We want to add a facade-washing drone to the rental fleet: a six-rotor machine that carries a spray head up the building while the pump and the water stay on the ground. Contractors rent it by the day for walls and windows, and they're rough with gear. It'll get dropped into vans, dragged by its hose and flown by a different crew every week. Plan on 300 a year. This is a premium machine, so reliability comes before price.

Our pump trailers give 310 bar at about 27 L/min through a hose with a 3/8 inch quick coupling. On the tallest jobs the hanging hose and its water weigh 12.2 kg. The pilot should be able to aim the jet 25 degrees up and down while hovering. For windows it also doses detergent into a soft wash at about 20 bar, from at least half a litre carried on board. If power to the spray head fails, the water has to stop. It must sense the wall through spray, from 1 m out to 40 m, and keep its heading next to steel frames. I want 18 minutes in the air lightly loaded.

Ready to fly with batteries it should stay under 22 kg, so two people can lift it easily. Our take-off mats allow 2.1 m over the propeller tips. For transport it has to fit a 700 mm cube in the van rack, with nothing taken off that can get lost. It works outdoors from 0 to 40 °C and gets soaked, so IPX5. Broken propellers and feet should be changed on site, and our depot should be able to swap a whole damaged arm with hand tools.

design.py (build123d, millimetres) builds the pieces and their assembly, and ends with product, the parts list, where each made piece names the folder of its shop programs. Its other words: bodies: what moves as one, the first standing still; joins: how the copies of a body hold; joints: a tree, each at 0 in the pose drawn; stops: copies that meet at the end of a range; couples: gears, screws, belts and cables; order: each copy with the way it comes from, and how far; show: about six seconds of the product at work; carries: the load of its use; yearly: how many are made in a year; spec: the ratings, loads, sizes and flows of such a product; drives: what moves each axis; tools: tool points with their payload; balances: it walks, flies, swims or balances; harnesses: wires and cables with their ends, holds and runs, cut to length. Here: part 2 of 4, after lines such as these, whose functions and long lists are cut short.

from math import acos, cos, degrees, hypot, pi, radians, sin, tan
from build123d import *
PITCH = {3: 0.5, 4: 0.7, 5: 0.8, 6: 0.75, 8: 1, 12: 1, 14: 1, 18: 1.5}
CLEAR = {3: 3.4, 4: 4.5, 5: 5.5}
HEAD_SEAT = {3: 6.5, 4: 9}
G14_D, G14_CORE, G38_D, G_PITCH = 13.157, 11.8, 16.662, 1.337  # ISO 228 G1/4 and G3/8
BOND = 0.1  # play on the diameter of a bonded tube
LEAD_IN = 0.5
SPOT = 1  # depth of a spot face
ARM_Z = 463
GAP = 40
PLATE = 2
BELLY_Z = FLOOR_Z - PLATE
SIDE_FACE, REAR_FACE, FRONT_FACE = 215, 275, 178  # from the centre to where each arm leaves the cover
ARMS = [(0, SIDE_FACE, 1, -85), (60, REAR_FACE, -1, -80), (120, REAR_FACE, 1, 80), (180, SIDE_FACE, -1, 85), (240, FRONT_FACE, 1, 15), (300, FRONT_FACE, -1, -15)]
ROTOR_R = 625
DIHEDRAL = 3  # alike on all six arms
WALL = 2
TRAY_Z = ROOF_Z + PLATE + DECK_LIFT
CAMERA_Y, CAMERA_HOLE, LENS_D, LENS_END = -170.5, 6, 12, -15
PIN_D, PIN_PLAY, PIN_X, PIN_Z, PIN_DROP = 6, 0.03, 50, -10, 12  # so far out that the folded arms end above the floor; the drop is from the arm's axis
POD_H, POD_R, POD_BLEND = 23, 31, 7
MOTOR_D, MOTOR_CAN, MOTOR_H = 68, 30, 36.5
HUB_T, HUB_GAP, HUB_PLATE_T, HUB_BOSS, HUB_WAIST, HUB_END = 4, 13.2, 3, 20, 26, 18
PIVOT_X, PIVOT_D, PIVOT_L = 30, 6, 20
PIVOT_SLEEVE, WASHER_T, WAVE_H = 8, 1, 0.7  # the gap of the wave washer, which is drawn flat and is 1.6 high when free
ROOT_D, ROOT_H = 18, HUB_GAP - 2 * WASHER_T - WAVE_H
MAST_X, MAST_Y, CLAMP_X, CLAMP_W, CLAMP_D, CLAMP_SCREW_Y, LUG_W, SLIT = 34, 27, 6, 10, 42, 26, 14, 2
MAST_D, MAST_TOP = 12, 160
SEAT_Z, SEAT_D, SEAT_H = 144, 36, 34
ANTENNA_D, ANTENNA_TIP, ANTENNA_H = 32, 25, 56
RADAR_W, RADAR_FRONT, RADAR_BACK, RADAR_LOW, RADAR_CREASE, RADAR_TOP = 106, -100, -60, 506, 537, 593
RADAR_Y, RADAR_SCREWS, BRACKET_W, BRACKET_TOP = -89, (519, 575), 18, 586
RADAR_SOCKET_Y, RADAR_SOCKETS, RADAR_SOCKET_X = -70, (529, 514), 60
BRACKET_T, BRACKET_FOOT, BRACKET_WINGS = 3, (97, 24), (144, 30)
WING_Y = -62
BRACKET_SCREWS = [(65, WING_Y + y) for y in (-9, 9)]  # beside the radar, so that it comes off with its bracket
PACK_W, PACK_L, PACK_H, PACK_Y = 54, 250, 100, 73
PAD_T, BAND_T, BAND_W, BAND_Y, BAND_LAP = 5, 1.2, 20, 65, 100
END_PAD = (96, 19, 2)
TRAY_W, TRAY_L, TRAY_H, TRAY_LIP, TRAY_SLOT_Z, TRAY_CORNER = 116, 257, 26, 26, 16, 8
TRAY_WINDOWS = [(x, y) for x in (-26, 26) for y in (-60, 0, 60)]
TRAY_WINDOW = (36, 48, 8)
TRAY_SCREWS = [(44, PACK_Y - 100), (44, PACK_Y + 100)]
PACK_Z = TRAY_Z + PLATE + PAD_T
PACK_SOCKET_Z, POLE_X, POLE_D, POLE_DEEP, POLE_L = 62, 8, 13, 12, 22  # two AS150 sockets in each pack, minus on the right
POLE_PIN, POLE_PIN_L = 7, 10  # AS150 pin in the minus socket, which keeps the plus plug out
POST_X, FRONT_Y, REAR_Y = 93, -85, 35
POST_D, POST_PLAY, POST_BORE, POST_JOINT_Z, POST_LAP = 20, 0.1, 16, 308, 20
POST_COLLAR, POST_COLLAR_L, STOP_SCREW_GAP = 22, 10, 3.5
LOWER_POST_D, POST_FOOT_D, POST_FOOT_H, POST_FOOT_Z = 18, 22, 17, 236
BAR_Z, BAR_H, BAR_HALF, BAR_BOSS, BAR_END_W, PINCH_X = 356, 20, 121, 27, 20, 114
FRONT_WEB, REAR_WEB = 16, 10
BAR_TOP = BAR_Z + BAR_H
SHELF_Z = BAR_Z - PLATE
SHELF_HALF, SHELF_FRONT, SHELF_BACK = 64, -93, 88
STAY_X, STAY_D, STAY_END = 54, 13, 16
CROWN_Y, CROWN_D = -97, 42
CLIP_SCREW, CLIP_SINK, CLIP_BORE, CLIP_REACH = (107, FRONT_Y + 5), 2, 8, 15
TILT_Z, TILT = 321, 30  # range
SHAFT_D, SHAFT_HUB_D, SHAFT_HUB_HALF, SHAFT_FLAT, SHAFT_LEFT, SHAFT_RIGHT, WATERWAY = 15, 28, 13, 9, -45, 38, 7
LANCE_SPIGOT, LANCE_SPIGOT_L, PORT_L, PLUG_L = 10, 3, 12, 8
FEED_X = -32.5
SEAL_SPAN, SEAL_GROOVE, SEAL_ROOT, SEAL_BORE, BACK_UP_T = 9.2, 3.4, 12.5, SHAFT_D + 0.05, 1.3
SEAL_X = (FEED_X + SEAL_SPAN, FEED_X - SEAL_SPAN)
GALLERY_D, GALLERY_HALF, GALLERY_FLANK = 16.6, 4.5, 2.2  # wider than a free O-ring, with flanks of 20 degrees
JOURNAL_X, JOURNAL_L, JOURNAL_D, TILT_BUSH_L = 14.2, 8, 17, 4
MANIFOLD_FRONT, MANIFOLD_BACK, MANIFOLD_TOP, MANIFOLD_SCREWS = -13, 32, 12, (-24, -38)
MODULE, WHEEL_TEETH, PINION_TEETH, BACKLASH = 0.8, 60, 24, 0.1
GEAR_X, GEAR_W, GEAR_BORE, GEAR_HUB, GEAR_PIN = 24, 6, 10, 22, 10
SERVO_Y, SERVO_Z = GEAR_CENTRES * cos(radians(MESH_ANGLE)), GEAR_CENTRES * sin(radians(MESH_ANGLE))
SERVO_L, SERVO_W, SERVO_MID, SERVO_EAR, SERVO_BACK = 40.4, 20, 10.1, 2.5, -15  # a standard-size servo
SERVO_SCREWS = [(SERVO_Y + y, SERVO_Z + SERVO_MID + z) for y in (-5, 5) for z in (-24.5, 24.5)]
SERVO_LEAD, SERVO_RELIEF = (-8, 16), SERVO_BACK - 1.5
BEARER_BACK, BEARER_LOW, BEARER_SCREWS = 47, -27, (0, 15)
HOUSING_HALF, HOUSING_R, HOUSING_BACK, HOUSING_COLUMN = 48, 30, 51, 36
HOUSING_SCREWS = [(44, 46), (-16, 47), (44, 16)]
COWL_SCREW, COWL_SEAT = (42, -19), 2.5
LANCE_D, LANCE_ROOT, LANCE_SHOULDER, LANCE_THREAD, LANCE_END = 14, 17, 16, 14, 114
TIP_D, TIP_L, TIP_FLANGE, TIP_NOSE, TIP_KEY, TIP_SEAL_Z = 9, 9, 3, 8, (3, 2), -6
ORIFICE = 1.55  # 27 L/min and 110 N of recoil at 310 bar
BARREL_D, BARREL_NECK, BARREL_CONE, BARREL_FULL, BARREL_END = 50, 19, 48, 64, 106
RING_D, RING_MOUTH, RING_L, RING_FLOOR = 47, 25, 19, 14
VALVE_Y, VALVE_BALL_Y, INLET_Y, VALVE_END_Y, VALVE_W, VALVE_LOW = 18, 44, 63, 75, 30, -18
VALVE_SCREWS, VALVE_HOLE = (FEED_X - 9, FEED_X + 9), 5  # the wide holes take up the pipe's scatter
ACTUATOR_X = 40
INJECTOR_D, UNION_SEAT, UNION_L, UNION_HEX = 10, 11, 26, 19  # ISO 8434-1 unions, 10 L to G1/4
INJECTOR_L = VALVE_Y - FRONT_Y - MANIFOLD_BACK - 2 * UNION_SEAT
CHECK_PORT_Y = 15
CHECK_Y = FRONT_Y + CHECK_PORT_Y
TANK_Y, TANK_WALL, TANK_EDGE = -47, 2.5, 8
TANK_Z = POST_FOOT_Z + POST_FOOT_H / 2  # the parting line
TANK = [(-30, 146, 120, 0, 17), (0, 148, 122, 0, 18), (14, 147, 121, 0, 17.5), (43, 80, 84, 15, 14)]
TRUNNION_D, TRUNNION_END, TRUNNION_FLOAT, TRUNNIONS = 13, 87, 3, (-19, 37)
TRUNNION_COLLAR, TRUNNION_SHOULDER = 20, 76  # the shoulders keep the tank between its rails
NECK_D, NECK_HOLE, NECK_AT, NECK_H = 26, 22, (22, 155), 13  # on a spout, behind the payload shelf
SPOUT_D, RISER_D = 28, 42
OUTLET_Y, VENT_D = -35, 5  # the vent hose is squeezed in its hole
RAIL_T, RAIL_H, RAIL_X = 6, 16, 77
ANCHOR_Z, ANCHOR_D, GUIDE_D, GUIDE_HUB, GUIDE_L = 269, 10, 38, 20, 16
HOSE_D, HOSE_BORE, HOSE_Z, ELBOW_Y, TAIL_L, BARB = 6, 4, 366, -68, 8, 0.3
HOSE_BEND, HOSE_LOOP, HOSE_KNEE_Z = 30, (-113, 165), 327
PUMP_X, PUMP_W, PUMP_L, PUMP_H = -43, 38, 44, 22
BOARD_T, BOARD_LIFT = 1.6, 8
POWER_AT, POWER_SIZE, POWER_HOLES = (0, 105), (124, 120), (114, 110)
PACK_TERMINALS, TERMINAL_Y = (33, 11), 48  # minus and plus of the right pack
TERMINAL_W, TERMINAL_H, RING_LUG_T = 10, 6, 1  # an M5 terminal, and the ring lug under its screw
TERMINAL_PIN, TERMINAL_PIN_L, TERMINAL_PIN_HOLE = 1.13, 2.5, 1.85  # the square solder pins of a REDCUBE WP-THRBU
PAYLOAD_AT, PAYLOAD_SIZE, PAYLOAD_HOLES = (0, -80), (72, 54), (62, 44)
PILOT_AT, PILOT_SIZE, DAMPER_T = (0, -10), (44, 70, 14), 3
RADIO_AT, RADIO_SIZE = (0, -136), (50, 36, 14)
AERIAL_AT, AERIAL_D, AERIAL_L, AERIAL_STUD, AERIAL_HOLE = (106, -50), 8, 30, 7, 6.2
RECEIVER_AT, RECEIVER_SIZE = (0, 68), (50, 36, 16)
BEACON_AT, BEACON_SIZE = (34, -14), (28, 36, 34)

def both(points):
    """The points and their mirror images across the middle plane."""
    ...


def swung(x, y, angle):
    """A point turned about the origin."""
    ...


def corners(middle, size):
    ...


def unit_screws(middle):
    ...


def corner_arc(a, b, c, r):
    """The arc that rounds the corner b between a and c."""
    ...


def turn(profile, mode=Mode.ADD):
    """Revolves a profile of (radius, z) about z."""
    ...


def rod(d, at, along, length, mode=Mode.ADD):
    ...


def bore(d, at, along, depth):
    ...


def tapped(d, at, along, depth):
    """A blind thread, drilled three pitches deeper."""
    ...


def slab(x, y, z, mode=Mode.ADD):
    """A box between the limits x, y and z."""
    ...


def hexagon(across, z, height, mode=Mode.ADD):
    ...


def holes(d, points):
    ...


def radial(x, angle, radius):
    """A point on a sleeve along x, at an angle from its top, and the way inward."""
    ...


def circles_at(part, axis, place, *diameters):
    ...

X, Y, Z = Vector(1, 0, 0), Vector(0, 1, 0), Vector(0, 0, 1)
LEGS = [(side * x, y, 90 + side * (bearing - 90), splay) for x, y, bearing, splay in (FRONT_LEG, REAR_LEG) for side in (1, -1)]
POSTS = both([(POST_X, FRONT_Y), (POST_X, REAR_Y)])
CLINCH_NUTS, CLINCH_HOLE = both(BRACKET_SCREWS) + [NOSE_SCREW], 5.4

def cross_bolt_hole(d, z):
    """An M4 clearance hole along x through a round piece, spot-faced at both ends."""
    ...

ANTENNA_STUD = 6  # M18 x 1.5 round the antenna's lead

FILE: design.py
def make_antenna_seat():
    seat, deep = (MAST_D + 2 * BOND) / 2, MAST_TOP - SEAT_Z
    with BuildPart() as cone:
        turn([(seat, 0), (8.5, 0), (8.5, 8), (SEAT_D / 2, 23), (SEAT_D / 2, SEAT_H - 1), (SEAT_D / 2 - 1, SEAT_H), (9, SEAT_H), (9, SEAT_H - 9), (8.25, SEAT_H - 9), (8.25, SEAT_H - 13), (4.5, SEAT_H - 13), (4.5, deep), (seat, deep)])
    return cone.part


def make_antenna():
    with BuildPart() as antenna:
        turn([(0, -ANTENNA_STUD), (9, -ANTENNA_STUD), (9, 0), (ANTENNA_D / 2, 0), (ANTENNA_TIP / 2, ANTENNA_H), (0, ANTENNA_H)])
        fillet(antenna.edges().sort_by(Axis.Z)[-1], 2.5)
    return antenna.part


# ---------------------------------------------------------------- Radar, batteries and electronics


def make_radar():
    half = RADAR_W / 2
    with BuildPart() as radar:
        with BuildSketch(Plane.XZ.offset(-RADAR_BACK)):
            with Locations((0, (RADAR_LOW + RADAR_TOP) / 2)):
                RectangleRounded(RADAR_W, RADAR_TOP - RADAR_LOW, 5)
        extrude(amount=RADAR_BACK - RADAR_FRONT - 3)
        with BuildPart() as radome:
            with BuildSketch(Plane.YZ):
                Polygon((RADAR_Y, RADAR_LOW + 3), (RADAR_Y, RADAR_TOP - 3), (RADAR_FRONT - 5, RADAR_TOP - 3), (RADAR_FRONT - 7, RADAR_CREASE), (RADAR_FRONT + 1, RADAR_LOW + 3), align=None)
            extrude(amount=half - 3, both=True)
            fillet(radome.edges(), 2.5)
        for side in (1, -1):
            for z, depth in ((RADAR_TOP - 10, 4), (RADAR_CREASE - 11, 6)):
                bore(4.5, (side * (half - 12), RADAR_FRONT - 8, z), Y, depth)
            rod(8, (side * (half - 12), RADAR_Y, RADAR_TOP), Z, 2)
            slab((side * (half - 3), side * (half - 14)), (RADAR_FRONT - 2, RADAR_FRONT + 6), (TRAY_Z + BRACKET_T, RADAR_LOW + 6))
            rod(5.5, (side * (half - 8), RADAR_FRONT - 2, RADAR_LOW + 1), -Y, 2)
            for z in RADAR_SCREWS:
                bore(5, (side * half, RADAR_Y, z), -side * X, 8)
        for z, d in zip(RADAR_SOCKETS, (12, 8)):  # M12 and M8 sockets
            rod(d, (half - 2, RADAR_SOCKET_Y, z), X, RADAR_SOCKET_X - half + 2)
    return radar.part


def channel(plane, width, height, sheet=PLATE):
    """The section of a sheet bent to a U at a radius of its thickness, standing on the plane's x axis."""
    with BuildSketch(plane) as section:
        RectangleRounded(width, 4 * height, 2 * sheet, align=(Align.CENTER, Align.MIN))
        with Locations((0, sheet)):
            RectangleRounded(width - 2 * sheet, 4 * height, sheet, align=(Align.CENTER, Align.MIN), mode=Mode.SUBTRACT)
        Rectangle(width, height, align=(Align.CENTER, Align.MIN), mode=Mode.INTERSECT)
    return section.sketch


def bracket_foot():
    with BuildSketch() as foot:
        with Locations((0, -BRACKET_W / 2)):
            RectangleRounded(*BRACKET_FOOT, 4, align=(Align.CENTER, Align.MIN))
        with Locations((0, WING_Y - RADAR_Y)):
            RectangleRounded(*BRACKET_WINGS, 4)
        with Locations((0, BRACKET_W / 2)):
            RectangleRounded(76, 14, 6, align=(Align.CENTER, Align.MIN), mode=Mode.SUBTRACT)
        with Locations((0, PACK_Y - RADAR_Y)):  # the wings reach back beside the battery tray
            RectangleRounded(TRAY_W + 2, TRAY_L + 3, 4, mode=Mode.SUBTRACT)
    return foot.sketch


def make_radar_bracket():
    half = RADAR_W / 2 + BRACKET_T
    with BuildPart() as bracket:
        extrude(channel(Plane.XZ, 2 * half, BRACKET_TOP - TRAY_Z, BRACKET_T), BRACKET_W / 2, both=True)
        fillet(bracket.edges().filter_by(Axis.X).group_by(Axis.Z)[-1], 4)
        extrude(bracket_foot(), BRACKET_T)
        for z in RADAR_SCREWS:
            bore(CLEAR[5], (-half, 0, z - TRAY_Z), X, 2 * half)
        for x, y in both(BRACKET_SCREWS):
            bore(CLEAR[4], (x, y - RADAR_Y, 0), Z, BRACKET_T)
    return bracket.part


def make_battery_tray():
    with BuildPart() as tray:
        extrude(channel(Plane.XZ, TRAY_W, TRAY_H), TRAY_L / 2 - TRAY_CORNER, both=True)
        extrude(channel(Plane.YZ, TRAY_L, TRAY_LIP), TRAY_W / 2 - TRAY_CORNER, both=True)
        with BuildSketch(Plane.YZ):
            with Locations(*both([(BAND_Y, TRAY_SLOT_Z)])):
                SlotCenterToCenter(BAND_W, 3)
        extrude(amount=TRAY_W, both=True, mode=Mode.SUBTRACT)
        for x, y in both(TRAY_SCREWS):
            bore(CLEAR[4], (x, y - PACK_Y, 0), Z, PLATE)
        with BuildSketch():
            with Locations(*TRAY_WINDOWS):
                RectangleRounded(*TRAY_WINDOW)
        extrude(amount=PLATE, mode=Mode.SUBTRACT)
    return tray.part


def make_battery_pad():
    with BuildPart() as pad:
        with BuildSketch():
            RectangleRounded(2 * PACK_W - 6, PACK_L - 14, 5)
            holes(10, [(x, y - PACK_Y) for x, y in both(TRAY_SCREWS)])
        extrude(amount=PAD_T)
    return pad.part


def make_end_pad():
    with BuildPart() as pad:
        Box(*END_PAD, align=(Align.CENTER, Align.MAX, Align.MIN))
    return pad.part


def make_battery():
    with BuildPart() as pack:
        Box(PACK_W, PACK_L, PACK_H, align=(Align.CENTER, Align.CENTER, Align.MIN))
        fillet(pack.edges(), 3)
        for x in (POLE_X, -POLE_X):
            bore(POLE_D - 2, (x, PACK_L / 2, PACK_SOCKET_Z), -Y, POLE_DEEP)
        rod(POLE_PIN, (POLE_X, PACK_L / 2 - POLE_DEEP, PACK_SOCKET_Z), Y, POLE_PIN_L)
    return pack.part


def make_battery_plug():
    r = POLE_D / 2
    with BuildPart() as plug:
        turn([(0, -POLE_DEEP), (r - 1.5, -POLE_DEEP), (r - 1, LEAD_IN - POLE_DEEP), (r - 1, 0), (r, 0), (r, POLE_L - 3), (r - 1.5, POLE_L), (0, POLE_L)])
    return plug.part


def make_battery_minus_plug():
    with BuildPart() as plug:
        add(make_battery_plug())
        bore(POLE_PIN, (0, 0, -POLE_DEEP), Z, POLE_DEEP)
        chamfer(circles_at(plug, Axis.Z, -POLE_DEEP, POLE_PIN), LEAD_IN)
    return plug.part


def make_battery_strap():
    """Over both packs and out through the tray's slots; both ends are pulled back over the top, where they close on each other."""
    low, rim, out = TRAY_Z + TRAY_SLOT_Z + 1.5 - PACK_Z, TRAY_Z + TRAY_H - PACK_Z, TRAY_W / 2
    top, second, third = (PACK_H + layers * BAND_T for layers in (0, 2, 3))
    with BuildPart() as strap:
        with BuildSketch(Plane.XZ):
            Polygon((0, top), (PACK_W, top), (PACK_W, low - BAND_T), (out + BAND_T, low - BAND_T), (out + BAND_T, rim), (PACK_W + 2 * BAND_T, top), (PACK_W, second), (BAND_LAP / 2, second), (BAND_LAP / 2, third), (0, third), align=None)
            Polygon((PACK_W + BAND_T, low), (out, low), (out, rim), (PACK_W + BAND_T, top), align=None, mode=Mode.SUBTRACT)
            mirror(about=Plane.YZ)
        extrude(amount=BAND_W / 2, both=True)
    return strap.part


def board(size, pitch):
    with BuildPart() as part:
        with BuildSketch():
            RectangleRounded(*size, 3)
            holes(3.2, corners((0, 0), pitch))
        extrude(amount=BOARD_T)
    return part.part


TERMINAL_PINS = [Vector(i, j) * (TERMINAL_W - TERMINAL_PIN) / 2 for i in (-1, 0, 1) for j in (-1, 0, 1) if i or j]


def make_power_board():
    with BuildPart() as part:
        add(board(POWER_SIZE, POWER_HOLES))
        for point in both([(x, TERMINAL_Y, 0) for x in PACK_TERMINALS]):
            bore(5.3, point, Z, BOARD_T)
            for pin in TERMINAL_PINS:
                bore(TERMINAL_PIN_HOLE, pin + point, Z, BOARD_T)
    return part.part


def make_pack_terminal():
    with BuildPart() as terminal:
        Box(TERMINAL_W, TERMINAL_W, TERMINAL_H, align=(Align.CENTER, Align.CENTER, Align.MIN))
        with Locations(*TERMINAL_PINS):
            Box(TERMINAL_PIN, TERMINAL_PIN, TERMINAL_PIN_L, align=(Align.CENTER, Align.CENTER, Align.MAX))
        bore(5, (0, 0, 0), Z, TERMINAL_H)
    return terminal.part


def make_payload_board():
    return board(PAYLOAD_SIZE, PAYLOAD_HOLES)


# JST GH sockets in the lids of the units: x, y and pins
PILOT_SOCKETS = {"power": (-10, 28, 6), "motors": (9, 28, 7), "radar": (12, 14, 3), "gnss": (-12, 8, 4), "id": (12, -8, 4), "backup": (-12, 18, 2), "payload": (-10, -28, 5), "radio": (9, -28, 8)}
RADIO_SOCKETS = {"pilot": (10, 11, 4), "camera": (0, -10, 3), "power": (-10, 11, 5)}


def cased_unit(size, sockets=(), screws=True):
    with BuildPart() as unit:
        with BuildSketch():
            RectangleRounded(size[0], size[1], 3)
        extrude(amount=size[2])
        chamfer(unit.edges().group_by(Axis.Z)[-1], 1)
        for x, y, pins in sockets:
            half = 1.5 + pins * 1.25 / 2
            slab((x - half, x + half), (y - 2.3, y + 2.3), (size[2] - 3, size[2]), Mode.SUBTRACT)
        for x, y in unit_screws((0, 0)) if screws else ():
            bore(3, (x, y, 0), Z, 6)
    return unit.part


def make_flight_controller():
    return cased_unit(PILOT_SIZE, PILOT_SOCKETS.values(), screws=False)


def make_damper_pad():
    with BuildPart() as pad:
        with BuildSketch():
            RectangleRounded(PILOT_SIZE[0] - 4, PILOT_SIZE[1] - 4, 4)
        extrude(amount=DAMPER_T)
    return pad.part


def make_radio():
    return cased_unit(RADIO_SIZE, RADIO_SOCKETS.values())


def make_aerial():
    """Hangs under the belly on an M6 x 0.75 stud, with the lower plate as its ground plane."""
    with BuildPart() as aerial:
        turn([(0, -AERIAL_STUD), (3, -AERIAL_STUD), (3, 0), (AERIAL_D / 2, 0), (AERIAL_D / 2, AERIAL_L - 1), (AERIAL_D / 2 - 1, AERIAL_L), (0, AERIAL_L)])
        hexagon(10, 0, 3)
    return aerial.part


def make_remote_id_beacon():
    return cased_unit(BEACON_SIZE)


def make_satellite_receiver():
    with BuildPart() as receiver:
        add(cased_unit(RECEIVER_SIZE))
        rod(6.3, (-RECEIVER_SIZE[0] / 2 - 5, 0, RECEIVER_SIZE[2] / 2), X, RECEIVER_SIZE[0] + 10)  # two SMA sockets
    return receiver.part


def make_camera():
    with BuildPart() as camera:
        slab((-10, 10), (-7, 7), (0, 30))
        rod(LENS_D, (0, 0, GAP / 2), -Y, -LENS_END)
        for x in (5, -5):
            bore(3, (x, 0, 0), Z, 6)
    return camera.part


# ---------------------------------------------------------------- Payload frame

UPPER_POST_L, POST_HOLLOW = BELLY_Z - POST_JOINT_Z, 114
LOWER_POST_L, LOWER_POST_BORE = POST_JOINT_Z - POST_FOOT_Z, 12
STAY_L = BELLY_Z - BAR_TOP
STOP_SCREWS = [z - POST_JOINT_Z for z in (BAR_TOP + STOP_SCREW_GAP, BAR_Z - STOP_SCREW_GAP)]  # over and under the cross bar, should its clamp slip


def make_upper_post():
    r, seat = (POST_D - POST_PLAY) / 2, POST_BORE / 2
    with BuildPart() as post:
        turn([(seat, 0), (r - LEAD_IN, 0), (r, LEAD_IN), (r, UPPER_POST_L - POST_COLLAR_L), (POST_COLLAR / 2, UPPER_POST_L - POST_COLLAR_L + 1), (POST_COLLAR / 2, UPPER_POST_L), (0, UPPER_POST_L), (0, POST_HOLLOW), (seat, POST_HOLLOW)])
        tapped(4, (0, 0, UPPER_POST_L), -Z, 8)
        cross_bolt_hole(POST_D, POST_LAP / 2)
        for z in STOP_SCREWS:
            bore(3, (0, 0, z), -Y, POST_D)
    return post.part


def make_lower_post():
    foot, spigot, top = POST_FOOT_D / 2, (POST_BORE - POST_PLAY) / 2, LOWER_POST_L + POST_LAP
    with BuildPart() as post:
        turn([(0, 0), (foot - 1, 0), (foot, 1), (foot, POST_FOOT_H - LEAD_IN), (foot - LEAD_IN, POST_FOOT_H), (LOWER_POST_D / 2, POST_FOOT_H), (LOWER_POST_D / 2, LOWER_POST_L), (spigot, LOWER_POST_L), (spigot, top - LEAD_IN), (spigot - LEAD_IN, top), (LOWER_POST_BORE / 2, top), (LOWER_POST_BORE / 2, POST_FOOT_H + 3), (0, POST_FOOT_H + 3)])
        slab((-foot, SPOT - foot), (-foot, foot), (0, POST_FOOT_H), Mode.SUBTRACT)  # seat of the tank rail
        cross_bolt_hole(POST_FOOT_D, POST_FOOT_H / 2)
        bore(CLEAR[4], (-foot, 0, LOWER_POST_L + POST_LAP / 2), X, POST_FOOT_D)
        bore(2.5, (0, -foot, POST_FOOT_H / 2), Y, POST_FOOT_D)  # drain
        bore(2.5, (0, 0, 0), Z, POST_FOOT_H + 3)
    return post.part


def stay(profile):
    with BuildPart() as part:
        turn([(0, 0), *profile, (0, STAY_L)])
        tapped(4, (0, 0, 0), Z, 10)
        tapped(4, (0, 0, STAY_L), -Z, 8)
    return part.part


def make_inner_stay():
    end, r = STAY_END / 2, STAY_D / 2
    return stay([(r - 1.5, 0), (r - 1.5, 10), (r, 12), (r, STAY_L - 11), (end, STAY_L - 9), (end, STAY_L)])


STAY_WAIST = [(14, 16, 28), (7, 28, STAY_L - 16), (12, STAY_L - 16, STAY_L - 11)]  # diameter, from and to


def make_centre_stay():
    return stay([(13, 0), (13, 14), (11, 16), *[(d / 2, z) for d, *ends in STAY_WAIST for z in ends], (9.5, STAY_L - 11), (9.5, STAY_L)])


FRONT_BAR_SCREWS = [(x, 0) for x in (STAY_X, -STAY_X, *MANIFOLD_SCREWS, JOURNAL_X + JOURNAL_L / 2)] + [(0, CROWN_Y - FRONT_Y)]


def cross_bar(web, bosses):
    """A bar with a slit eye and a pinch screw for the post at each end."""
    with BuildPart() as bar:
        with BuildSketch() as plan:
            Rectangle(2 * POST_X, web)
            with Locations(*both([((POST_X + BAR_HALF) / 2, 0)])):
                Rectangle(BAR_HALF - POST_X, BAR_END_W)
            for x, y, d in both([(POST_X, 0, BAR_BOSS)]) + bosses:
                with Locations((x, y)):
                    Circle(d / 2)
            fillet([v for v in plan.vertices() if abs(v.X) < BAR_HALF - 1 and min(abs(abs(v.Y) - w / 2) for w in (web, BAR_END_W)) < 0.01], 5.5)
            fillet([v for v in plan.vertices() if abs(v.X) > BAR_HALF - 1], 1.5)
            holes(POST_D, both([(POST_X, 0)]))
            with Locations(*both([(BAR_HALF, 0)])):
                Rectangle(2 * (BAR_HALF - POST_X), SLIT, mode=Mode.SUBTRACT)
        extrude(amount=BAR_H)
        for x in (PINCH_X, -PINCH_X):
            bore(CLEAR[4], (x, 0, BAR_H / 2), -Y, BAR_END_W / 2)
            bore(4, (x, 0, BAR_H / 2), Y, BAR_END_W / 2)
    return bar.part


def make_front_cross_bar():
    with BuildPart() as bar:
        add(cross_bar(FRONT_WEB, both([(STAY_X, 0, 21)]) + [(0, CROWN_Y - FRONT_Y, CROWN_D)]))
        for x, y in FRONT_BAR_SCREWS:
            bore(CLEAR[4], (x, y, 0), Z, BAR_H)
        for x, y in both([CLIP_SCREW]):
            bore(CLEAR[3], (x, y - FRONT_Y, 0), Z, BAR_H)
            bore(HEAD_SEAT[3], (x, y - FRONT_Y, BAR_H), -Z, CLIP_SINK)
    return bar.part


def make_rear_cross_bar():
    with BuildPart() as bar:
        add(cross_bar(REAR_WEB, []))
        for x in VALVE_SCREWS:
            bore(VALVE_HOLE, (x, 0, 0), Z, BAR_H)
        for x in (STAY_X, -STAY_X):
            tapped(4, (x, 0, 0), Z, 8)
    return bar.part


SHELF_SCREWS = unit_screws((PUMP_X, 0)) + unit_screws(RECEIVER_AT) + unit_screws(BEACON_AT)


def make_payload_shelf():
    with BuildPart() as shelf:
        with BuildSketch():
            with Locations((0, (SHELF_FRONT + SHELF_BACK) / 2)):
                RectangleRounded(2 * SHELF_HALF, SHELF_BACK - SHELF_FRONT, 5)
            with Locations((0, CROWN_Y)):
                Circle(CROWN_D / 2)
            holes(CLEAR[4], [(x, y + FRONT_Y) for x, y in FRONT_BAR_SCREWS + [(JOURNAL_X + JOURNAL_L / 2, BEARER_SCREWS[1])]] + both([(STAY_X, REAR_Y)]))
            holes(VALVE_HOLE, [(x, REAR_Y) for x in VALVE_SCREWS])
            holes(CLEAR[3], SHELF_SCREWS + [(x, y + FRONT_Y) for x, y in HOUSING_SCREWS])
            holes(6, both([(STAY_X, ELBOW_Y)]))
            holes(11, [(FEED_X, CHECK_Y)])
            with Locations(*both([(44, 66)])):
                RectangleRounded(24, 28, 6, mode=Mode.SUBTRACT)
        extrude(amount=PLATE)
    return shelf.part


def make_tank_rail():
    """Lies along y, drawn flat: it hangs on two posts' feet, and carries the tank's trunnions and the hose anchor."""
    rise, seat, eye = ANCHOR_Z - TANK_Z, TRUNNION_D + 0.6, TRUNNION_D + 10
    with BuildPart() as rail:
        with BuildSketch():
            with Locations(((FRONT_Y + REAR_Y) / 2, 0)):
                SlotCenterToCenter(REAR_Y - FRONT_Y, RAIL_H)
            with Locations((REAR_Y, rise / 2)):
                SlotCenterToCenter(rise, ANCHOR_D + 2 * RAIL_T, rotation=90)
            with Locations((TANK_Y + TRUNNIONS[0], 0)):
                Circle(eye / 2)
                Circle(seat / 2, mode=Mode.SUBTRACT)
            with Locations((TANK_Y + TRUNNIONS[1], 0)):  # a slot takes up the moulding's scatter
                SlotCenterToCenter(TRUNNION_FLOAT, eye)
                SlotCenterToCenter(TRUNNION_FLOAT, seat, mode=Mode.SUBTRACT)
            holes(4, [(FRONT_Y, 0), (REAR_Y, 0)])
            holes(ANCHOR_D + 0.3, [(REAR_Y, rise)])
        extrude(amount=RAIL_T)
    return rail.part


def make_hose_anchor():
    """The ground hose is strapped to this bar, 13 mm behind the centre of mass."""
    with BuildPart() as anchor:
        rod(ANCHOR_D, (-RAIL_X - RAIL_T, 0, 0), X, 2 * (RAIL_X + RAIL_T))
    return anchor.part


GUIDE_SCREW_Z = 4


def make_hose_guide():
    r, hole = GUIDE_D / 2, (ANCHOR_D + 0.2) / 2
    with BuildPart() as guide:
        turn([(hole, 0), (GUIDE_HUB / 2, 0), (GUIDE_HUB / 2, 7.5), (r, GUIDE_L - 4), (r, GUIDE_L - 1), (r - 1, GUIDE_L), (hole, GUIDE_L)])
        bore(4, (0, 0, GUIDE_SCREW_Z), Y, GUIDE_HUB)
    return guide.part


def make_cable_clip():
    with BuildPart() as clip:
        slab((-4, 4), (-4, CLIP_REACH), (-2, 0))
        rod(CLIP_BORE + 2, (-4, CLIP_REACH, -CLIP_BORE / 2 - 1), X, 8)
        bore(CLIP_BORE, (-4, CLIP_REACH, -CLIP_BORE / 2 - 1), X, 8)
        bore(CLEAR[3], (0, 0, 0), -Z, 2)
    return clip.part


# ---------------------------------------------------------------- Spray head, about the middle of the tilt axis

HEAD_TOP = SHELF_Z - TILT_Z


SEAL_MOUTH = -JOURNAL_X - TILT_BUSH_L
# The seal bore as (diameter, x): a lead-in, and a gallery that keeps the outer O-ring off the feed hole's edge as it passes
SEAL_PROFILE = [(GALLERY_D, SEAL_MOUTH), (SEAL_BORE, SEAL_MOUTH - GALLERY_FLANK), (SEAL_BORE, FEED_X + GALLERY_HALF + GALLERY_FLANK), (GALLERY_D, FEED_X + GALLERY_HALF), (GALLERY_D, FEED_X - GALLERY_HALF), (SEAL_BORE, FEED_X - GALLERY_HALF - GALLERY_FLANK), (SEAL_BORE, SHAFT_LEFT - 1)]
PORT_THREAD, PORT_DEEP = PORT_L + 2.1, PORT_L + 4.2


def make_swivel_manifold():
    """Water enters the hollow tilt shaft between two O-rings, so that its pressure pushes the shaft neither way; detergent joins it from above."""
    port = (FEED_X, MANIFOLD_BACK, 0)
    with BuildPart() as manifold:
        with BuildSketch(Plane.YZ.offset(SHAFT_LEFT)) as side:
            Polygon((-6, MANIFOLD_FRONT), (MANIFOLD_BACK, -11), (MANIFOLD_BACK, MANIFOLD_TOP), (4.5, MANIFOLD_TOP), (4.5, HEAD_TOP), (-4.5, HEAD_TOP), (-4.5, 14), (MANIFOLD_FRONT, 6), (MANIFOLD_FRONT, -6), align=None)
            fillet([v for v in side.vertices() if abs(v.X) < 14 and v.Y < HEAD_TOP - 1], 5.2)
        extrude(amount=-JOURNAL_X - SHAFT_LEFT)
        slab((SERVO_RELIEF, 0), (SERVO_Y - SERVO_W / 2 - 2, MANIFOLD_BACK), (MANIFOLD_FRONT, HEAD_TOP), Mode.SUBTRACT)
        with BuildSketch():
            Polygon((SEAL_MOUTH, 0), *[(x, d / 2) for d, x in SEAL_PROFILE], (SEAL_PROFILE[-1][1], 0), align=None)
        revolve(axis=Axis.X, mode=Mode.SUBTRACT)
        bore(JOURNAL_D, (-JOURNAL_X, 0, 0), -X, TILT_BUSH_L)
        chamfer(circles_at(manifold, Axis.X, -JOURNAL_X, JOURNAL_D), LEAD_IN)
        bore(WATERWAY, port, -Y, MANIFOLD_BACK)
        bore(G14_CORE, port, -Y, PORT_DEEP)
        bore(G14_D, port, -Y, PORT_THREAD)
        bore(6, (FEED_X, CHECK_PORT_Y, MANIFOLD_TOP), -Z, ELBOW_THREAD + 1.5)
        bore(6 - PITCH[6], (FEED_X, CHECK_PORT_Y, MANIFOLD_TOP), -Z, MANIFOLD_TOP)
        for x in MANIFOLD_SCREWS:
            tapped(4, (x, 0, HEAD_TOP), -Z, 10)
    return manifold.part


def make_servo_bearer():
    """Carries the shaft's second bush and the servo, so that the gears' centre distance lies in one piece."""
    with BuildPart() as bearer:
        with BuildSketch(Plane.YZ.offset(JOURNAL_X)) as side:
            Polygon((MANIFOLD_FRONT, MANIFOLD_FRONT), (14, BEARER_LOW), (BEARER_BACK, BEARER_LOW), (BEARER_BACK, HEAD_TOP), (-5.5, HEAD_TOP), (MANIFOLD_FRONT, 12), align=None)
            fillet(side.vertices(), 3)
            Circle(JOURNAL_D / 2, mode=Mode.SUBTRACT)
            with Locations((SERVO_Y, SERVO_Z + SERVO_MID)):
                RectangleRounded(SERVO_W + 0.6, SERVO_L + 0.6, 2.2, mode=Mode.SUBTRACT)
            holes(3, SERVO_SCREWS)
        extrude(amount=JOURNAL_L)
        chamfer(circles_at(bearer, Axis.X, JOURNAL_X, JOURNAL_D), LEAD_IN)
        for y in BEARER_SCREWS:
            tapped(4, (JOURNAL_X + JOURNAL_L / 2, y, HEAD_TOP), -Z, 10)
    return bearer.part


def make_tilt_shaft():
    """Drawn along z; the lance is welded on from -y, the water enters from +y."""
    r, hub, end = SHAFT_D / 2 - 0.02, SHAFT_HUB_D / 2, GEAR_BORE / 2 - 0.015
    with BuildPart() as shaft:
        turn([(0, SHAFT_LEFT), (r - LEAD_IN, SHAFT_LEFT), (r, SHAFT_LEFT + LEAD_IN), (r, -SHAFT_HUB_HALF), (hub, -SHAFT_HUB_HALF), (hub, SHAFT_HUB_HALF), (r, SHAFT_HUB_HALF), (r, GEAR_X - LEAD_IN), (r - LEAD_IN, GEAR_X), (end, GEAR_X), (end, SHAFT_RIGHT - LEAD_IN), (end - LEAD_IN, SHAFT_RIGHT), (0, SHAFT_RIGHT)])
        for z in SEAL_X:
            turn([(SEAL_ROOT / 2, z - SEAL_GROOVE / 2), (hub, z - SEAL_GROOVE / 2), (hub, z + SEAL_GROOVE / 2), (SEAL_ROOT / 2, z + SEAL_GROOVE / 2)], Mode.SUBTRACT)
        bore(WATERWAY, (0, 0, SHAFT_LEFT), Z, -SHAFT_LEFT)
        bore(8, (0, 0, SHAFT_LEFT), Z, PLUG_L + 1.5)
        slab((-hub, hub), (-hub, -SHAFT_FLAT), (-hub, hub), Mode.SUBTRACT)
        bore(3, (0, -hub, GEAR_X + GEAR_PIN), Y, SHAFT_HUB_D)
        bore(LANCE_SPIGOT, (0, -SHAFT_FLAT, 0), Y, LANCE_SPIGOT_L + LEAD_IN)
        bore(WATERWAY, (0, -SHAFT_FLAT, 0), Y, SHAFT_FLAT + 2)
        bore(WATERWAY, (0, 0, FEED_X), Y, hub)
    return shaft.part


def gear_sketch(teeth):
    """Involute teeth of 20 degrees, one of them on +x."""
    pitch = MODULE * teeth / 2
    base, root, tip = pitch * cos(radians(20)), pitch - 1.25 * MODULE, pitch + MODULE

    def half_angle(r):
        involute = [tan(a) - a for a in (radians(20), acos(min(base / r, 1)))]
        return degrees((pi * MODULE / 2 - BACKLASH) / (2 * pitch) + involute[0] - involute[1])

    with BuildSketch() as sketch:
        with BuildLine():
            for k in range(teeth):
                up, down, following = ([swung(r, 0, 360 * n / teeth + way * half_angle(r)) for r in (root, pitch, tip)] for n, way in ((k, -1), (k, 1), (k + 1, -1)))
                ThreePointArc(*up)
                Line(up[2], down[2])
                ThreePointArc(*down)
                Line(down[0], following[0])
        make_face()
    return sketch.sketch


def make_tilt_gear():
    with BuildPart() as gear:
        extrude(gear_sketch(WHEEL_TEETH), GEAR_W)
        rod(GEAR_HUB, (0, 0, 0), Z, SHAFT_RIGHT - GEAR_X)
        Hole(GEAR_BORE / 2)
        bore(3, (0, GEAR_HUB / 2, GEAR_PIN), -Y, GEAR_HUB)
    return gear.part


def make_servo_pinion():
    with BuildPart() as pinion:
        extrude(gear_sketch(PINION_TEETH), GEAR_W)
        bore(5.9, (0, 0, 0), Z, 3.5)  # 25-tooth servo spline
        Hole(CLEAR[3] / 2)
    return pinion.part


def make_tilt_servo():
    with BuildPart() as servo:
        for x, size, depth in ((SERVO_BACK, SERVO_L, 36.7), (JOURNAL_X - SERVO_EAR, 54.5, SERVO_EAR)):
            with BuildSketch(Plane.YZ.offset(x)):
                with Locations((SERVO_Y, SERVO_Z + SERVO_MID)):
                    RectangleRounded(SERVO_W, size, 2)
            extrude(amount=depth)
        rod(13, (JOURNAL_X, SERVO_Y, SERVO_Z), X, GEAR_X - 0.7 - JOURNAL_X)
        bore(6, (GEAR_X, SERVO_Y, SERVO_Z), -X, 8)
        for y, z in SERVO_SCREWS:
            bore(CLEAR[3], (JOURNAL_X, y, z), -X, SERVO_EAR)
    return servo.part


def make_servo_output():
    with BuildPart() as output:
        turn([(0, -7.95), (2.95, -7.95), (2.95, 3.5), (1.5, 3.5), (1.5, -2), (0, -2)])
    return output.part

def housing_body(wall):
    half, r, back = HOUSING_HALF - wall, HOUSING_R - wall, HOUSING_BACK - wall
    with BuildPart() as body:
        with BuildSketch(Plane.YZ) as side:
            Polygon((0, -r), (back, -r), (back, HEAD_TOP), (SHELF_FRONT - FRONT_Y + wall, HEAD_TOP), swung(r, 0, 130), align=None)
            fillet(side.vertices().sort_by_distance((back, -r))[0], 6 - wall)
            Circle(r)
        extrude(amount=half, both=True)
        if not wall:
            chamfer([e for e in body.edges() if abs(abs(e.center().X) - half) < 0.01 and e.center().Z < HEAD_TOP - 0.1], 1.5)
            for side in (1, -1):  # ribs
                rod(2 * r + 3, (side * 23, 0, 0), side * X, 3)
                rod(2 * r + 3, (side * 39, 0, 0), side * X, 3)
        rod(HOUSING_COLUMN - 2 * wall, (0, CROWN_Y - FRONT_Y - 1, HEAD_TOP), -Z, HEAD_TOP - wall)
    return body.part


def housing_half(keep):
    with BuildPart() as housing:
        add(housing_body(0))
        rod(CROWN_D, (0, CROWN_Y - FRONT_Y, HEAD_TOP), -Z, 6)
        add(housing_body(WALL), mode=Mode.SUBTRACT)
        for x, y in HOUSING_SCREWS:
            rod(7, (x, y, HEAD_TOP), -Z, 12)
            bore(2.3, (x, y, HEAD_TOP), -Z, 12)
        for angle in (TILT + 2, -TILT - 2):  # the lance's slot; its ends are the hard stops
            bore(BARREL_NECK + 1, (0, 0, 0), (0, *swung(-1, 0, angle)), 50)
        with BuildSketch(Plane.YZ):
            Polygon((0, 0), swung(-50, 0, -TILT - 2), swung(-50, 0, TILT + 2), align=None)
        extrude(amount=BARREL_NECK / 2 + 0.6, both=True, mode=Mode.SUBTRACT)
        for x, z, width in ((FEED_X, 0, UNION_HEX + 4.5), (*SERVO_LEAD, 6)):  # notches for the feed pipe and the servo's lead
            with BuildSketch(Plane.XZ.offset(-HOUSING_BACK)):
                with Locations((x, z + HEAD_TOP)):
                    SlotCenterToCenter(2 * HEAD_TOP, width, rotation=90)
            extrude(amount=WALL, mode=Mode.SUBTRACT)
        bore(4, (0, 10, -HOUSING_R), Z, WALL)  # drain
        for x, z in both([COWL_SCREW]):
            rod(9, (x, 10, z), -Y, 27)
            bore(2.3, (x, 0, z), Y, 10)
            bore(CLEAR[3], (x, 0, z), -Y, COWL_SEAT)
            bore(6.2, (x, -COWL_SEAT, z), -Y, HOUSING_R)
        split(bisect_by=Plane.XZ, keep=keep)
    return housing.part


def make_spray_housing():
    return housing_half(Keep.BOTTOM)


def make_spray_cowl():
    return housing_half(Keep.TOP)


def make_lance():
    """Drawn along z from the tilt axis. Its end has M14 x 1 for the ring, and a slot that keys the tip."""
    root, r, spigot, seat = SHAFT_FLAT - LANCE_SPIGOT_L, LANCE_D / 2, (LANCE_SPIGOT - BOND) / 2, TIP_D / 2
    with BuildPart() as lance:
        turn([(WATERWAY / 2, root), (spigot - 0.3, root), (spigot, root + 0.3), (spigot, SHAFT_FLAT), (LANCE_ROOT / 2, SHAFT_FLAT), (LANCE_ROOT / 2, LANCE_SHOULDER), (r, LANCE_SHOULDER), (r, LANCE_END - 0.6), (r - 0.6, LANCE_END), (seat + LEAD_IN, LANCE_END), (seat + LEAD_IN, LANCE_END - 2.2), (seat, LANCE_END - 3.6), (seat, LANCE_END - TIP_L - 1), (WATERWAY / 2, LANCE_END - TIP_L - 1)])
        slab((-TIP_KEY[0] / 2, TIP_KEY[0] / 2), (-r, r), (LANCE_END - TIP_KEY[1], LANCE_END), Mode.SUBTRACT)
    return lance.part


BARREL_BORE, BARREL_FLOOR = 44, 66


def make_nozzle_barrel():
    """It floats between the lance's shoulder and the ring, so that the ring seats on the tip."""
    r, neck, hole, end = BARREL_D / 2, BARREL_NECK / 2, (LANCE_D + 0.2) / 2, BARREL_END - 0.2
    with BuildPart() as barrel:
        turn([(hole, LANCE_SHOULDER), (neck, LANCE_SHOULDER), (neck, BARREL_CONE), (r, BARREL_FULL), (r, end - 1), (r - 1, end), (BARREL_BORE / 2, end), (BARREL_BORE / 2, BARREL_FLOOR), (hole, BARREL_FLOOR)])
    return barrel.part


RING_LIP = LANCE_END + TIP_FLANGE - BARREL_END


def make_nozzle_ring():
    """A knurled cap nut, undone by hand to change the tip."""
    r, mouth, spigot, thread_end, core = RING_D / 2, RING_MOUTH / 2, BARREL_BORE / 2 - 0.15, RING_LIP - 1.5, (LANCE_D - PITCH[LANCE_D]) / 2
    with BuildPart() as ring:
        turn([(LANCE_D / 2, -3), (spigot - LEAD_IN, -3), (spigot, LEAD_IN - 3), (spigot, 0), (r, 0), (r, RING_L - 8), (r - 1.5, RING_L - 6.5), (r - 3, RING_L - 6.5), (r - 3, RING_L - 3), (r - 6, RING_L), (mouth + 2, RING_L), (mouth, RING_L - 2), (mouth, RING_FLOOR), (TIP_NOSE / 2 + 0.1, RING_FLOOR), (TIP_NOSE / 2 + 0.1, RING_LIP), (core, RING_LIP), (core, thread_end), (LANCE_D / 2, thread_end)])
    return ring.part


def make_spray_tip():
    """Two keys under its flange hold the fan upright, so that it passes between the front rotors at every tilt."""
    r, nose, end = TIP_D / 2 - 0.025, TIP_NOSE / 2, TIP_FLANGE + 6
    with BuildPart() as tip:
        turn([(0, -TIP_L), (r - 0.3, -TIP_L), (r, 0.3 - TIP_L), (r, TIP_SEAL_Z - 1), (3.3, TIP_SEAL_Z - 1), (3.3, TIP_SEAL_Z + 1), (r, TIP_SEAL_Z + 1), (r, 0), (6.2, 0), (6.2, TIP_FLANGE), (nose, TIP_FLANGE), (nose, end), (0, end)])
        slab((0.03 - TIP_KEY[0] / 2, TIP_KEY[0] / 2 - 0.03), (-6, 6), (0.3 - TIP_KEY[1], 0))
        turn([(0, -TIP_L), (2.25, -TIP_L), (2.25, end - 5), (ORIFICE / 2, end - 2.5), (ORIFICE / 2, end), (0, end)], Mode.SUBTRACT)
        with BuildSketch(Plane.XZ):
            Polygon((0, end - 1.8), (0.9, end), (-0.9, end), align=None)
        extrude(amount=nose, both=True, mode=Mode.SUBTRACT)
    return tip.part


def make_injector_pipe():
    return make_ring(WATERWAY, INJECTOR_D, INJECTOR_L)


def make_pipe_union():
    """Stud, cutting ring and nut as they stand when tight; they grip the pipe at any angle."""
    with BuildPart() as union:
        rod(G14_D, (0, 0, 0), -Z, PORT_L)
        rod(16, (0, 0, 0), Z, UNION_L)
        hexagon(UNION_HEX, 0, 7)
        hexagon(UNION_HEX, UNION_L - 15.5, 14)
        Hole(WATERWAY / 2)
        bore(INJECTOR_D, (0, 0, UNION_SEAT), Z, UNION_L)
    return union.part


def make_water_valve():
    """Angle body and actuator, about the ball's centre."""
    half, inlet = VALVE_W / 2, INLET_Y - VALVE_BALL_Y
    with BuildPart() as valve:
        with BuildSketch(Plane.YZ.offset(half)):
            with Locations((0, 5)):
                RectangleRounded(40, 42, 6)
        extrude(amount=ACTUATOR_X - FEED_X - half)
        slab((-half, half), (VALVE_Y - VALVE_BALL_Y, VALVE_END_Y - VALVE_BALL_Y), (VALVE_LOW, HEAD_TOP))
        Sphere(8.05, rotation=(0, 90, 0), mode=Mode.SUBTRACT)
        bore(6.1, (0, 0, 0), X, ACTUATOR_X - FEED_X)
        bore(WATERWAY, (0, inlet, 0), -Y, INLET_Y - VALVE_Y)
        bore(G14_D, (0, VALVE_Y - VALVE_BALL_Y, 0), Y, PORT_THREAD)
        bore(G38_D, (0, inlet, VALVE_LOW), Z, 12)
        bore(10, (0, inlet, VALVE_LOW), Z, 5 - VALVE_LOW)
        for x in VALVE_SCREWS:
            bore(4, (x - FEED_X, REAR_Y - VALVE_BALL_Y, HEAD_TOP), -Z, 10)
    return valve.part


def make_valve_ball():
    with BuildPart() as ball:
        Sphere(8, rotation=(0, 90, 0))
        rod(6, (0, 0, 0), X, ACTUATOR_X - FEED_X + 1)
        slab((ACTUATOR_X - FEED_X + 0.3, ACTUATOR_X - FEED_X + 2), (-8, 8), (-2, 2))  # position pointer
        bore(WATERWAY, (0, -8, 0), Y, 16)
    return ball.part


def make_inlet_coupling():
    with BuildPart() as plug:  # 3/8 inch quick-coupling plug
        turn([(4.5, 10), (G38_D / 2, 10), (G38_D / 2, 0), (7, 0), (7, -14), (5.8, -15), (5.8, -18), (7, -19), (7, -27), (6, -28), (4.5, -28)])
        hexagon(19, -7, 7)
        Hole(4.5)
    return plug.part


def make_shaft_plug():
    with BuildPart() as plug:
        rod(8, (0, 0, 0), -Z, PLUG_L)
        hexagon(4, -4, 4, Mode.SUBTRACT)
    return plug.part


# ---------------------------------------------------------------- Detergent

TANK_LOW, TANK_TOP = TANK[0][0], TANK[-1][0]
VENT_AT = (STAY_X, ELBOW_Y - TANK_Y - 12)


def tank_body(wall):
    with BuildPart() as body:
        for z, width, length, middle, corner in TANK:
            with BuildSketch(Plane.XY.offset(z + (wall if z < 0 else -wall if z == TANK_TOP else -wall / 2 if z > 0 else 0))):
                with Locations((0, middle - wall * (z == TANK_TOP) / 3)):
                    less = wall / 3 if z == TANK_TOP else wall
                    RectangleRounded(width - 2 * less, length - less - wall, corner - less)
        loft(ruled=True)
        levels = body.edges().group_by(Axis.Z)
        fillet(levels[0], TANK_EDGE - wall)
        for y in TRUNNIONS:
            rod(TRUNNION_D - 2 * wall, (wall - TRUNNION_END, y, 0), X, 2 * (TRUNNION_END - wall))
            rod(TRUNNION_COLLAR - 2 * wall, (wall - TRUNNION_SHOULDER, y, 0), X, 2 * (TRUNNION_SHOULDER - wall))
        if wall:
            fillet([edge for side in (1, -1) for edge in circles_at(body, Axis.X, side * (TRUNNION_SHOULDER - wall), TRUNNION_D - 2 * wall)], wall)
        rod(SPOUT_D - 2 * wall, (*NECK_AT, 0), -Y, NECK_AT[1])
        with BuildPart(mode=Mode.PRIVATE) as riser:
            r, low, top = RISER_D / 2 - wall, wall - SPOUT_D / 2 - 3, TANK_TOP - wall
            turn([(0, low), (r - 0.5, low), (r, 0), (r - 1.2, top), (0, top)])
            fillet(riser.edges().sort_by(Axis.Z)[0], 3 - wall)
            fillet(riser.edges().sort_by(Axis.Z)[-1], 1.5)
        add(Pos(*NECK_AT) * riser.part)
    return body.part


def make_tank():
    with BuildPart() as tank:
        add(tank_body(0))
        add(tank_body(TANK_WALL), mode=Mode.SUBTRACT)
        bore(NECK_HOLE, (*NECK_AT, TANK_TOP), -Z, 5)
        bore(8, (0, OUTLET_Y, TANK_LOW), Z, 5)
        bore(VENT_D, (*VENT_AT, TANK_TOP), -Z, TANK_TOP)
    return tank.part


def make_filler_neck():
    spigot = (NECK_HOLE - BOND) / 2
    with BuildPart() as neck:
        turn([(spigot - 1.5, -TANK_WALL), (spigot, -TANK_WALL), (spigot, 0), (18, 0), (18, 2), (NECK_D / 2, 2), (NECK_D / 2, NECK_H), (spigot - 1.5, NECK_H)])
    return neck.part


def make_tank_cap():
    with BuildPart() as cap:
        turn([(NECK_D / 2, -10), (16, -10), (16, 1), (15, 2), (0, 2), (0, 0), (NECK_D / 2, 0)])
    return cap.part


OUTLET_L, ELBOW_THREAD = 11, 6


def hose_tail(at, along, barbed=True):
    """A tail for a hose of 4 mm bore: barbed for a soft hose, or with a groove that an ear clamp presses a hard one into."""
    r = HOSE_BORE / 2
    barb = [(r, 0), (r, TAIL_L - 2.5), (r + BARB, TAIL_L - 2.5)]
    groove = [(r + 0.03, 0), (r + 0.03, 1.5), (r - BARB, 3.5), (r + 0.03, 3.5), (r + 0.03, TAIL_L - 1.5)]
    with BuildPart(mode=Mode.PRIVATE) as tail:
        turn([(1.2, 0), *(barb if barbed else groove), (r - BARB, TAIL_L), (1.2, TAIL_L)])
    add(Plane(at, z_dir=along) * tail.part)


def make_tank_outlet():
    with BuildPart() as outlet:
        turn([(1.2, TANK_WALL), (3.95, TANK_WALL), (3.95, 0), (9, 0), (9, -4), (4.5, -6), (4.5, -OUTLET_L), (1.2, -OUTLET_L)])
        hose_tail((0, 0, -OUTLET_L), -Z)
    return outlet.part


def elbow(height, through):
    """An M6 x 0.75 fitting that stands on z = 0, with a hose tail toward +y and, if it passes a wall, another one below."""
    with BuildPart() as part:
        rod(10, (0, 0, 0), Z, height + 4)
        rod(6, (0, 0, 0), -Z, ELBOW_THREAD)
        rod(HOSE_D, (0, 0, height), Y, 6)
        bore(2.6, (0, 0, height + 1.5), -Z, height + 1.5 + ELBOW_THREAD)
        bore(2.4, (0, 0, height), Y, 6)
        hose_tail((0, 6, height), Y, barbed=through)
        if through:
            hose_tail((0, 0, -ELBOW_THREAD), -Z)
    return part.part


def make_bulkhead_elbow():
    return elbow(HOSE_Z - BAR_Z, through=True)


def make_check_valve():
    return elbow(HOSE_Z - TILT_Z - MANIFOLD_TOP, through=False)


def make_dosing_pump():
    """Doses at the soft wash's 21 bar; at higher pressure the check valve stays shut."""
    with BuildPart() as pump:
        add(cased_unit((PUMP_W, PUMP_L, PUMP_H)))
        rod(22, (0, -PUMP_L / 2 + 4, PUMP_H), Y, PUMP_L - 8)
        for x in (-STAY_X, FEED_X):
            hose_tail((x - PUMP_X, -PUMP_L / 2, HOSE_Z - BAR_Z), -Y, barbed=x != FEED_X)
            bore(2.4, (x - PUMP_X, -PUMP_L / 2, HOSE_Z - BAR_Z), Y, 7)
        slab((-14, 14), (-PUMP_L / 2 + 4, -PUMP_L / 2 + 9), (HOSE_Z - BAR_Z - 2, HOSE_Z - BAR_Z + 2), Mode.SUBTRACT)  # pump chamber
    return pump.part


def hose(*points):
    """A hose along straight legs between the points, bent at each."""
    points = [Vector(p) for p in points]
    arcs = [corner_arc(a, b, c, HOSE_BEND) for a, b, c in zip(points, points[1:], points[2:])]
    ends = [points[0], *[arc @ k for arc in arcs for k in (0, 1)], points[-1]]
    with BuildPart() as part:
        with BuildSketch(Plane(points[0], z_dir=points[1] - points[0])):
            Circle(HOSE_D / 2)
            Circle(HOSE_BORE / 2, mode=Mode.SUBTRACT)
        sweep(path=Wire.combine(arcs + [Edge.make_line(a, b) for a, b in zip(ends[::2], ends[1::2])])[0])
    return part.part


def make_suction_hose():
    y, (front, low) = TANK_Y + OUTLET_Y, HOSE_LOOP
    return hose((0, y, TANK_Z + TANK_LOW - OUTLET_L), (0, y, low), (-STAY_X, front, low), (-STAY_X, front, 272), (-STAY_X, ELBOW_Y, HOSE_KNEE_Z), (-STAY_X, ELBOW_Y, BAR_Z - ELBOW_THREAD))


def make_vent_hose():
    y = TANK_Y + VENT_AT[1]
    return hose((STAY_X, ELBOW_Y, BAR_Z - ELBOW_THREAD), (STAY_X, ELBOW_Y, HOSE_KNEE_Z), (STAY_X, y, 292), (STAY_X, y, 266))


def make_pump_hose():
    return hose((-STAY_X, ELBOW_Y + 6, HOSE_Z), (-STAY_X, -PUMP_L / 2, HOSE_Z))


def make_dosing_hose():
    return hose((FEED_X, CHECK_Y + 6, HOSE_Z), (FEED_X, -PUMP_L / 2, HOSE_Z))


# ---------------------------------------------------------------- Standard parts


def make_hose_clamp():
    with BuildPart() as clamp:
        rod(HOSE_D + 1, (0, 0, 0), Z, 5)
        slab((0, HOSE_D / 2 + 2.5), (-1.5, 1.5), (0, 5))  # the pinched ear
        Hole(HOSE_D / 2 - 0.02)
    return clamp.part


def make_cap_screw(d, length):
    head, key = {3: (5.5, 2.5), 4: (7, 3), 5: (8.5, 4)}[d]
    with BuildPart() as screw:  # ISO 4762
        turn([(0, -length), (0.38 * d, -length), (d / 2, 0.12 * d - length), (d / 2, 0), (head / 2, 0), (head / 2, 0.9 * d), (0.45 * head, d), (0, d)])
        hexagon(key, 0.45 * d, d, Mode.SUBTRACT)
    return screw.part


def make_button_screw(d, length):
    with BuildPart() as screw:  # ISO 7380
        turn([(0, -length), (0.38 * d, -length), (d / 2, 0.12 * d - length), (d / 2, 0), (0.95 * d, 0), (0.95 * d, 0.08 * d), (0.86 * d, 0.22 * d), (0.4 * d, 0.55 * d), (0, 0.55 * d)])
        hexagon((d + 1) / 2, 0.2 * d, d, Mode.SUBTRACT)
    return screw.part


def make_set_screw():
    with BuildPart() as screw:  # ISO 4026 M4 x 5
        turn([(0, -5), (1.5, -5), (2, -4.5), (2, 0), (0, 0)])
        hexagon(2, -2, 2, Mode.SUBTRACT)
    return screw.part


def make_lock_nut(d):
    across, flats, height = {3: (5.5, 2.4, 4), 4: (7, 3.2, 5), 5: (8, 4.7, 6.2)}[d]
    with BuildPart() as nut:  # ISO 10511
        hexagon(across, 0, flats)
        rod(0.9 * across, (0, 0, 0), Z, height)
        Hole(d / 2)
    return nut.part


def make_clinch_nut():
    with BuildPart() as nut:
        turn([(2, -0.9), (CLINCH_HOLE / 2, -0.9), (CLINCH_HOLE / 2, 0), (3.95, 0), (3.95, 2), (2, 2)])
    return nut.part


def make_blade_nut():
    with BuildPart() as nut:
        rod(10, (0, 0, 0), Z, 1.2)
        hexagon(7, 0, 4.5)
        Hole(2.5)
    return nut.part


def make_spring_washer(bore_d, outer_d, thick, height):
    """Dished to the height at which it is fitted."""
    with BuildPart() as washer:
        turn([(bore_d / 2, height - thick), (outer_d / 2, 0), (outer_d / 2, thick), (bore_d / 2, height)])
    return washer.part


def make_o_ring(bore_d):
    with BuildPart() as ring:
        Torus(bore_d / 2 + 0.75, 0.75)
    return ring.part


def make_nut(d, across, height):
    with BuildPart() as nut:
        hexagon(across, 0, height)
        Hole(d / 2)
    return nut.part


def make_blade_bolt():
    with BuildPart() as bolt:
        turn([(0, -PIVOT_L - 6), (2.5, -PIVOT_L - 6), (2.5, -PIVOT_L), (PIVOT_D / 2 - 0.02, -PIVOT_L), (PIVOT_D / 2 - 0.02, 0), (5, 0), (5, 3.5), (4.5, 4), (0, 4)])
        hexagon(3, 1.6, 2.4, Mode.SUBTRACT)
    return bolt.part


def make_ring(bore_d, outer_d, height):
    with BuildPart() as ring:
        turn([(bore_d / 2, 0), (outer_d / 2, 0), (outer_d / 2, height), (bore_d / 2, height)])
    return ring.part


def make_back_up_ring():
    with BuildPart() as ring:
        add(make_ring(SEAL_ROOT, SHAFT_D, BACK_UP_T))
        with Locations((SHAFT_D / 2, 0, BACK_UP_T / 2)):
            Box(5, 5, 0.2, rotation=(30, 0, 0), mode=Mode.SUBTRACT)  # the scarf cut
    return ring.part


def make_flanged_bush(bore_d, outer_d, length, flange):
    with BuildPart() as bush:
        turn([(bore_d / 2, 1), (flange / 2, 1), (flange / 2, 0), (outer_d / 2, 0), (outer_d / 2, 1 - length), (bore_d / 2, 1 - length)])
    return bush.part


def make_standoff(d, length, stud):
    deep = min(2 * d, length / 2)
    with BuildPart() as standoff:
        hexagon({3: 5.5, 4: 7}[d], 0, length)
        bore(d, (0, 0, length), -Z, deep)
        if stud:
            rod(d, (0, 0, 0), -Z, stud)
        else:
            bore(d, (0, 0, 0), Z, deep)
    return standoff.part


def make_grommet(hole, bore_d, pierced=0):
    r, flange = hole / 2, hole / 2 + 2
    with BuildPart() as grommet:
        turn([(bore_d / 2, 2), (flange - 0.7, 2), (flange, 1.3), (flange, 0), (r, 0), (r, -2), (flange, -2), (flange, -3.3), (flange - 0.7, -4), (bore_d / 2, -4)])
        if pierced:  # the slit skin lets a plug through and closes on the leads; drawn with a round opening
            turn([(pierced / 2, 2), (bore_d / 2, 2), (bore_d / 2, 1.2), (pierced / 2, 1.2)])
    return grommet.part


def make_tapping_screw():
    with BuildPart() as screw:  # 2.9 x 9.5
        turn([(0, -9.5), (0.3, -9.5), (1.45, -7.2), (1.45, 0), (2.75, 0), (2.75, 1.4), (1.8, 2.4), (0, 2.4)])
        hexagon(1.8, 1.1, 2, Mode.SUBTRACT)
    return screw.part


# ---------------------------------------------------------------- Where each copy stands


def facing(point, out):
    """A place whose z points out of the work."""
    return Location(Plane(point, z_dir=out))


def on_top(points, z):
    return [Pos(x, y, z) for x, y in points]


def beneath(points, z):
    return [facing((x, y, z), -Z) for x, y in points]


def within(frames, *places):
    return [frame * place for frame in frames for place in places]


def tube_screws(screws, sleeve_d):
    return [facing(point, -inward) for point, inward in (radial(x, angle, sleeve_d / 2 - LEAD_IN) for x, angle in screws)]


def at(frame, *point):
    return [round(v, 3) for v in (frame * Pos(*point)).position]


def way(frame, direction):
    return [round(v, 6) for v in (frame * Pos(direction)).position - frame.position]


HINGES = [Rot(0, 0, bearing) * Pos(face, 0, ARM_Z) for bearing, face, *_ in ARMS]
BOOMS = within(HINGES, Pos(PIN_X, 0, PIN_Z) * Rot(0, -DIHEDRAL, 0) * Pos(-PIN_X, 0, PIN_DROP))
PODS = [boom * Pos(ROTOR_R - arm[1], 0, 0) for boom, arm in zip(BOOMS, ARMS)]
MOTORS = within(PODS, Pos(0, 0, -POD_H / 2))
BELLS = [motor * Rot(0, 0, arm[3]) for motor, arm in zip(MOTORS, ARMS)]
HUBS = within(BELLS, Pos(0, 0, -MOTOR_H))
PIVOTS = within(HUBS, *[Rot(0, 0, turn_by) * Pos(PIVOT_X, 0, -HUB_T - WASHER_T - ROOT_H / 2) for turn_by in (0, 180)])
PIVOT_LOW = WASHER_T + ROOT_H / 2 - HUB_GAP
SIDE, REAR, FRONT = ([k for k, arm in enumerate(ARMS) if arm[1] == face] for face in (SIDE_FACE, REAR_FACE, FRONT_FACE))
CLAMPS = [HINGES[k] * Pos(CLAMP_X, 0, 0) for k in SIDE]
MASTS = [HINGES[k] * Pos(MAST_X, side * MAST_Y, 0) for k, side in zip(SIDE, (-1, 1))]
POLES = [facing((side * PACK_W / 2 + x, PACK_Y + PACK_L / 2, PACK_Z + PACK_SOCKET_Z), Y) for side in (1, -1) for x in (POLE_X, -POLE_X)]
STRUTS = [Pos(x, y, BELLY_Z) * Rot(0, 0, bearing) * Rot(0, -splay, 0) for x, y, bearing, splay in LEGS]
UPRIGHTS = [Pos(x, y, 0) * Rot(0, 0, 0 if x > 0 else 180) for x, y in POSTS]
HEAD = Pos(0, FRONT_Y, TILT_Z)
SHAFT = HEAD * Rot(0, 90, 0)
NOZZLE = HEAD * Rot(90, 0, 0)
PINION = HEAD * Pos(GEAR_X, SERVO_Y, SERVO_Z) * Rot(0, 90, 0)
VALVE = Pos(FEED_X, VALVE_BALL_Y, TILT_Z)
TANK_AT = Pos(0, TANK_Y, TANK_Z)
BEARER_X = JOURNAL_X + JOURNAL_L / 2
HERE = [Location()]
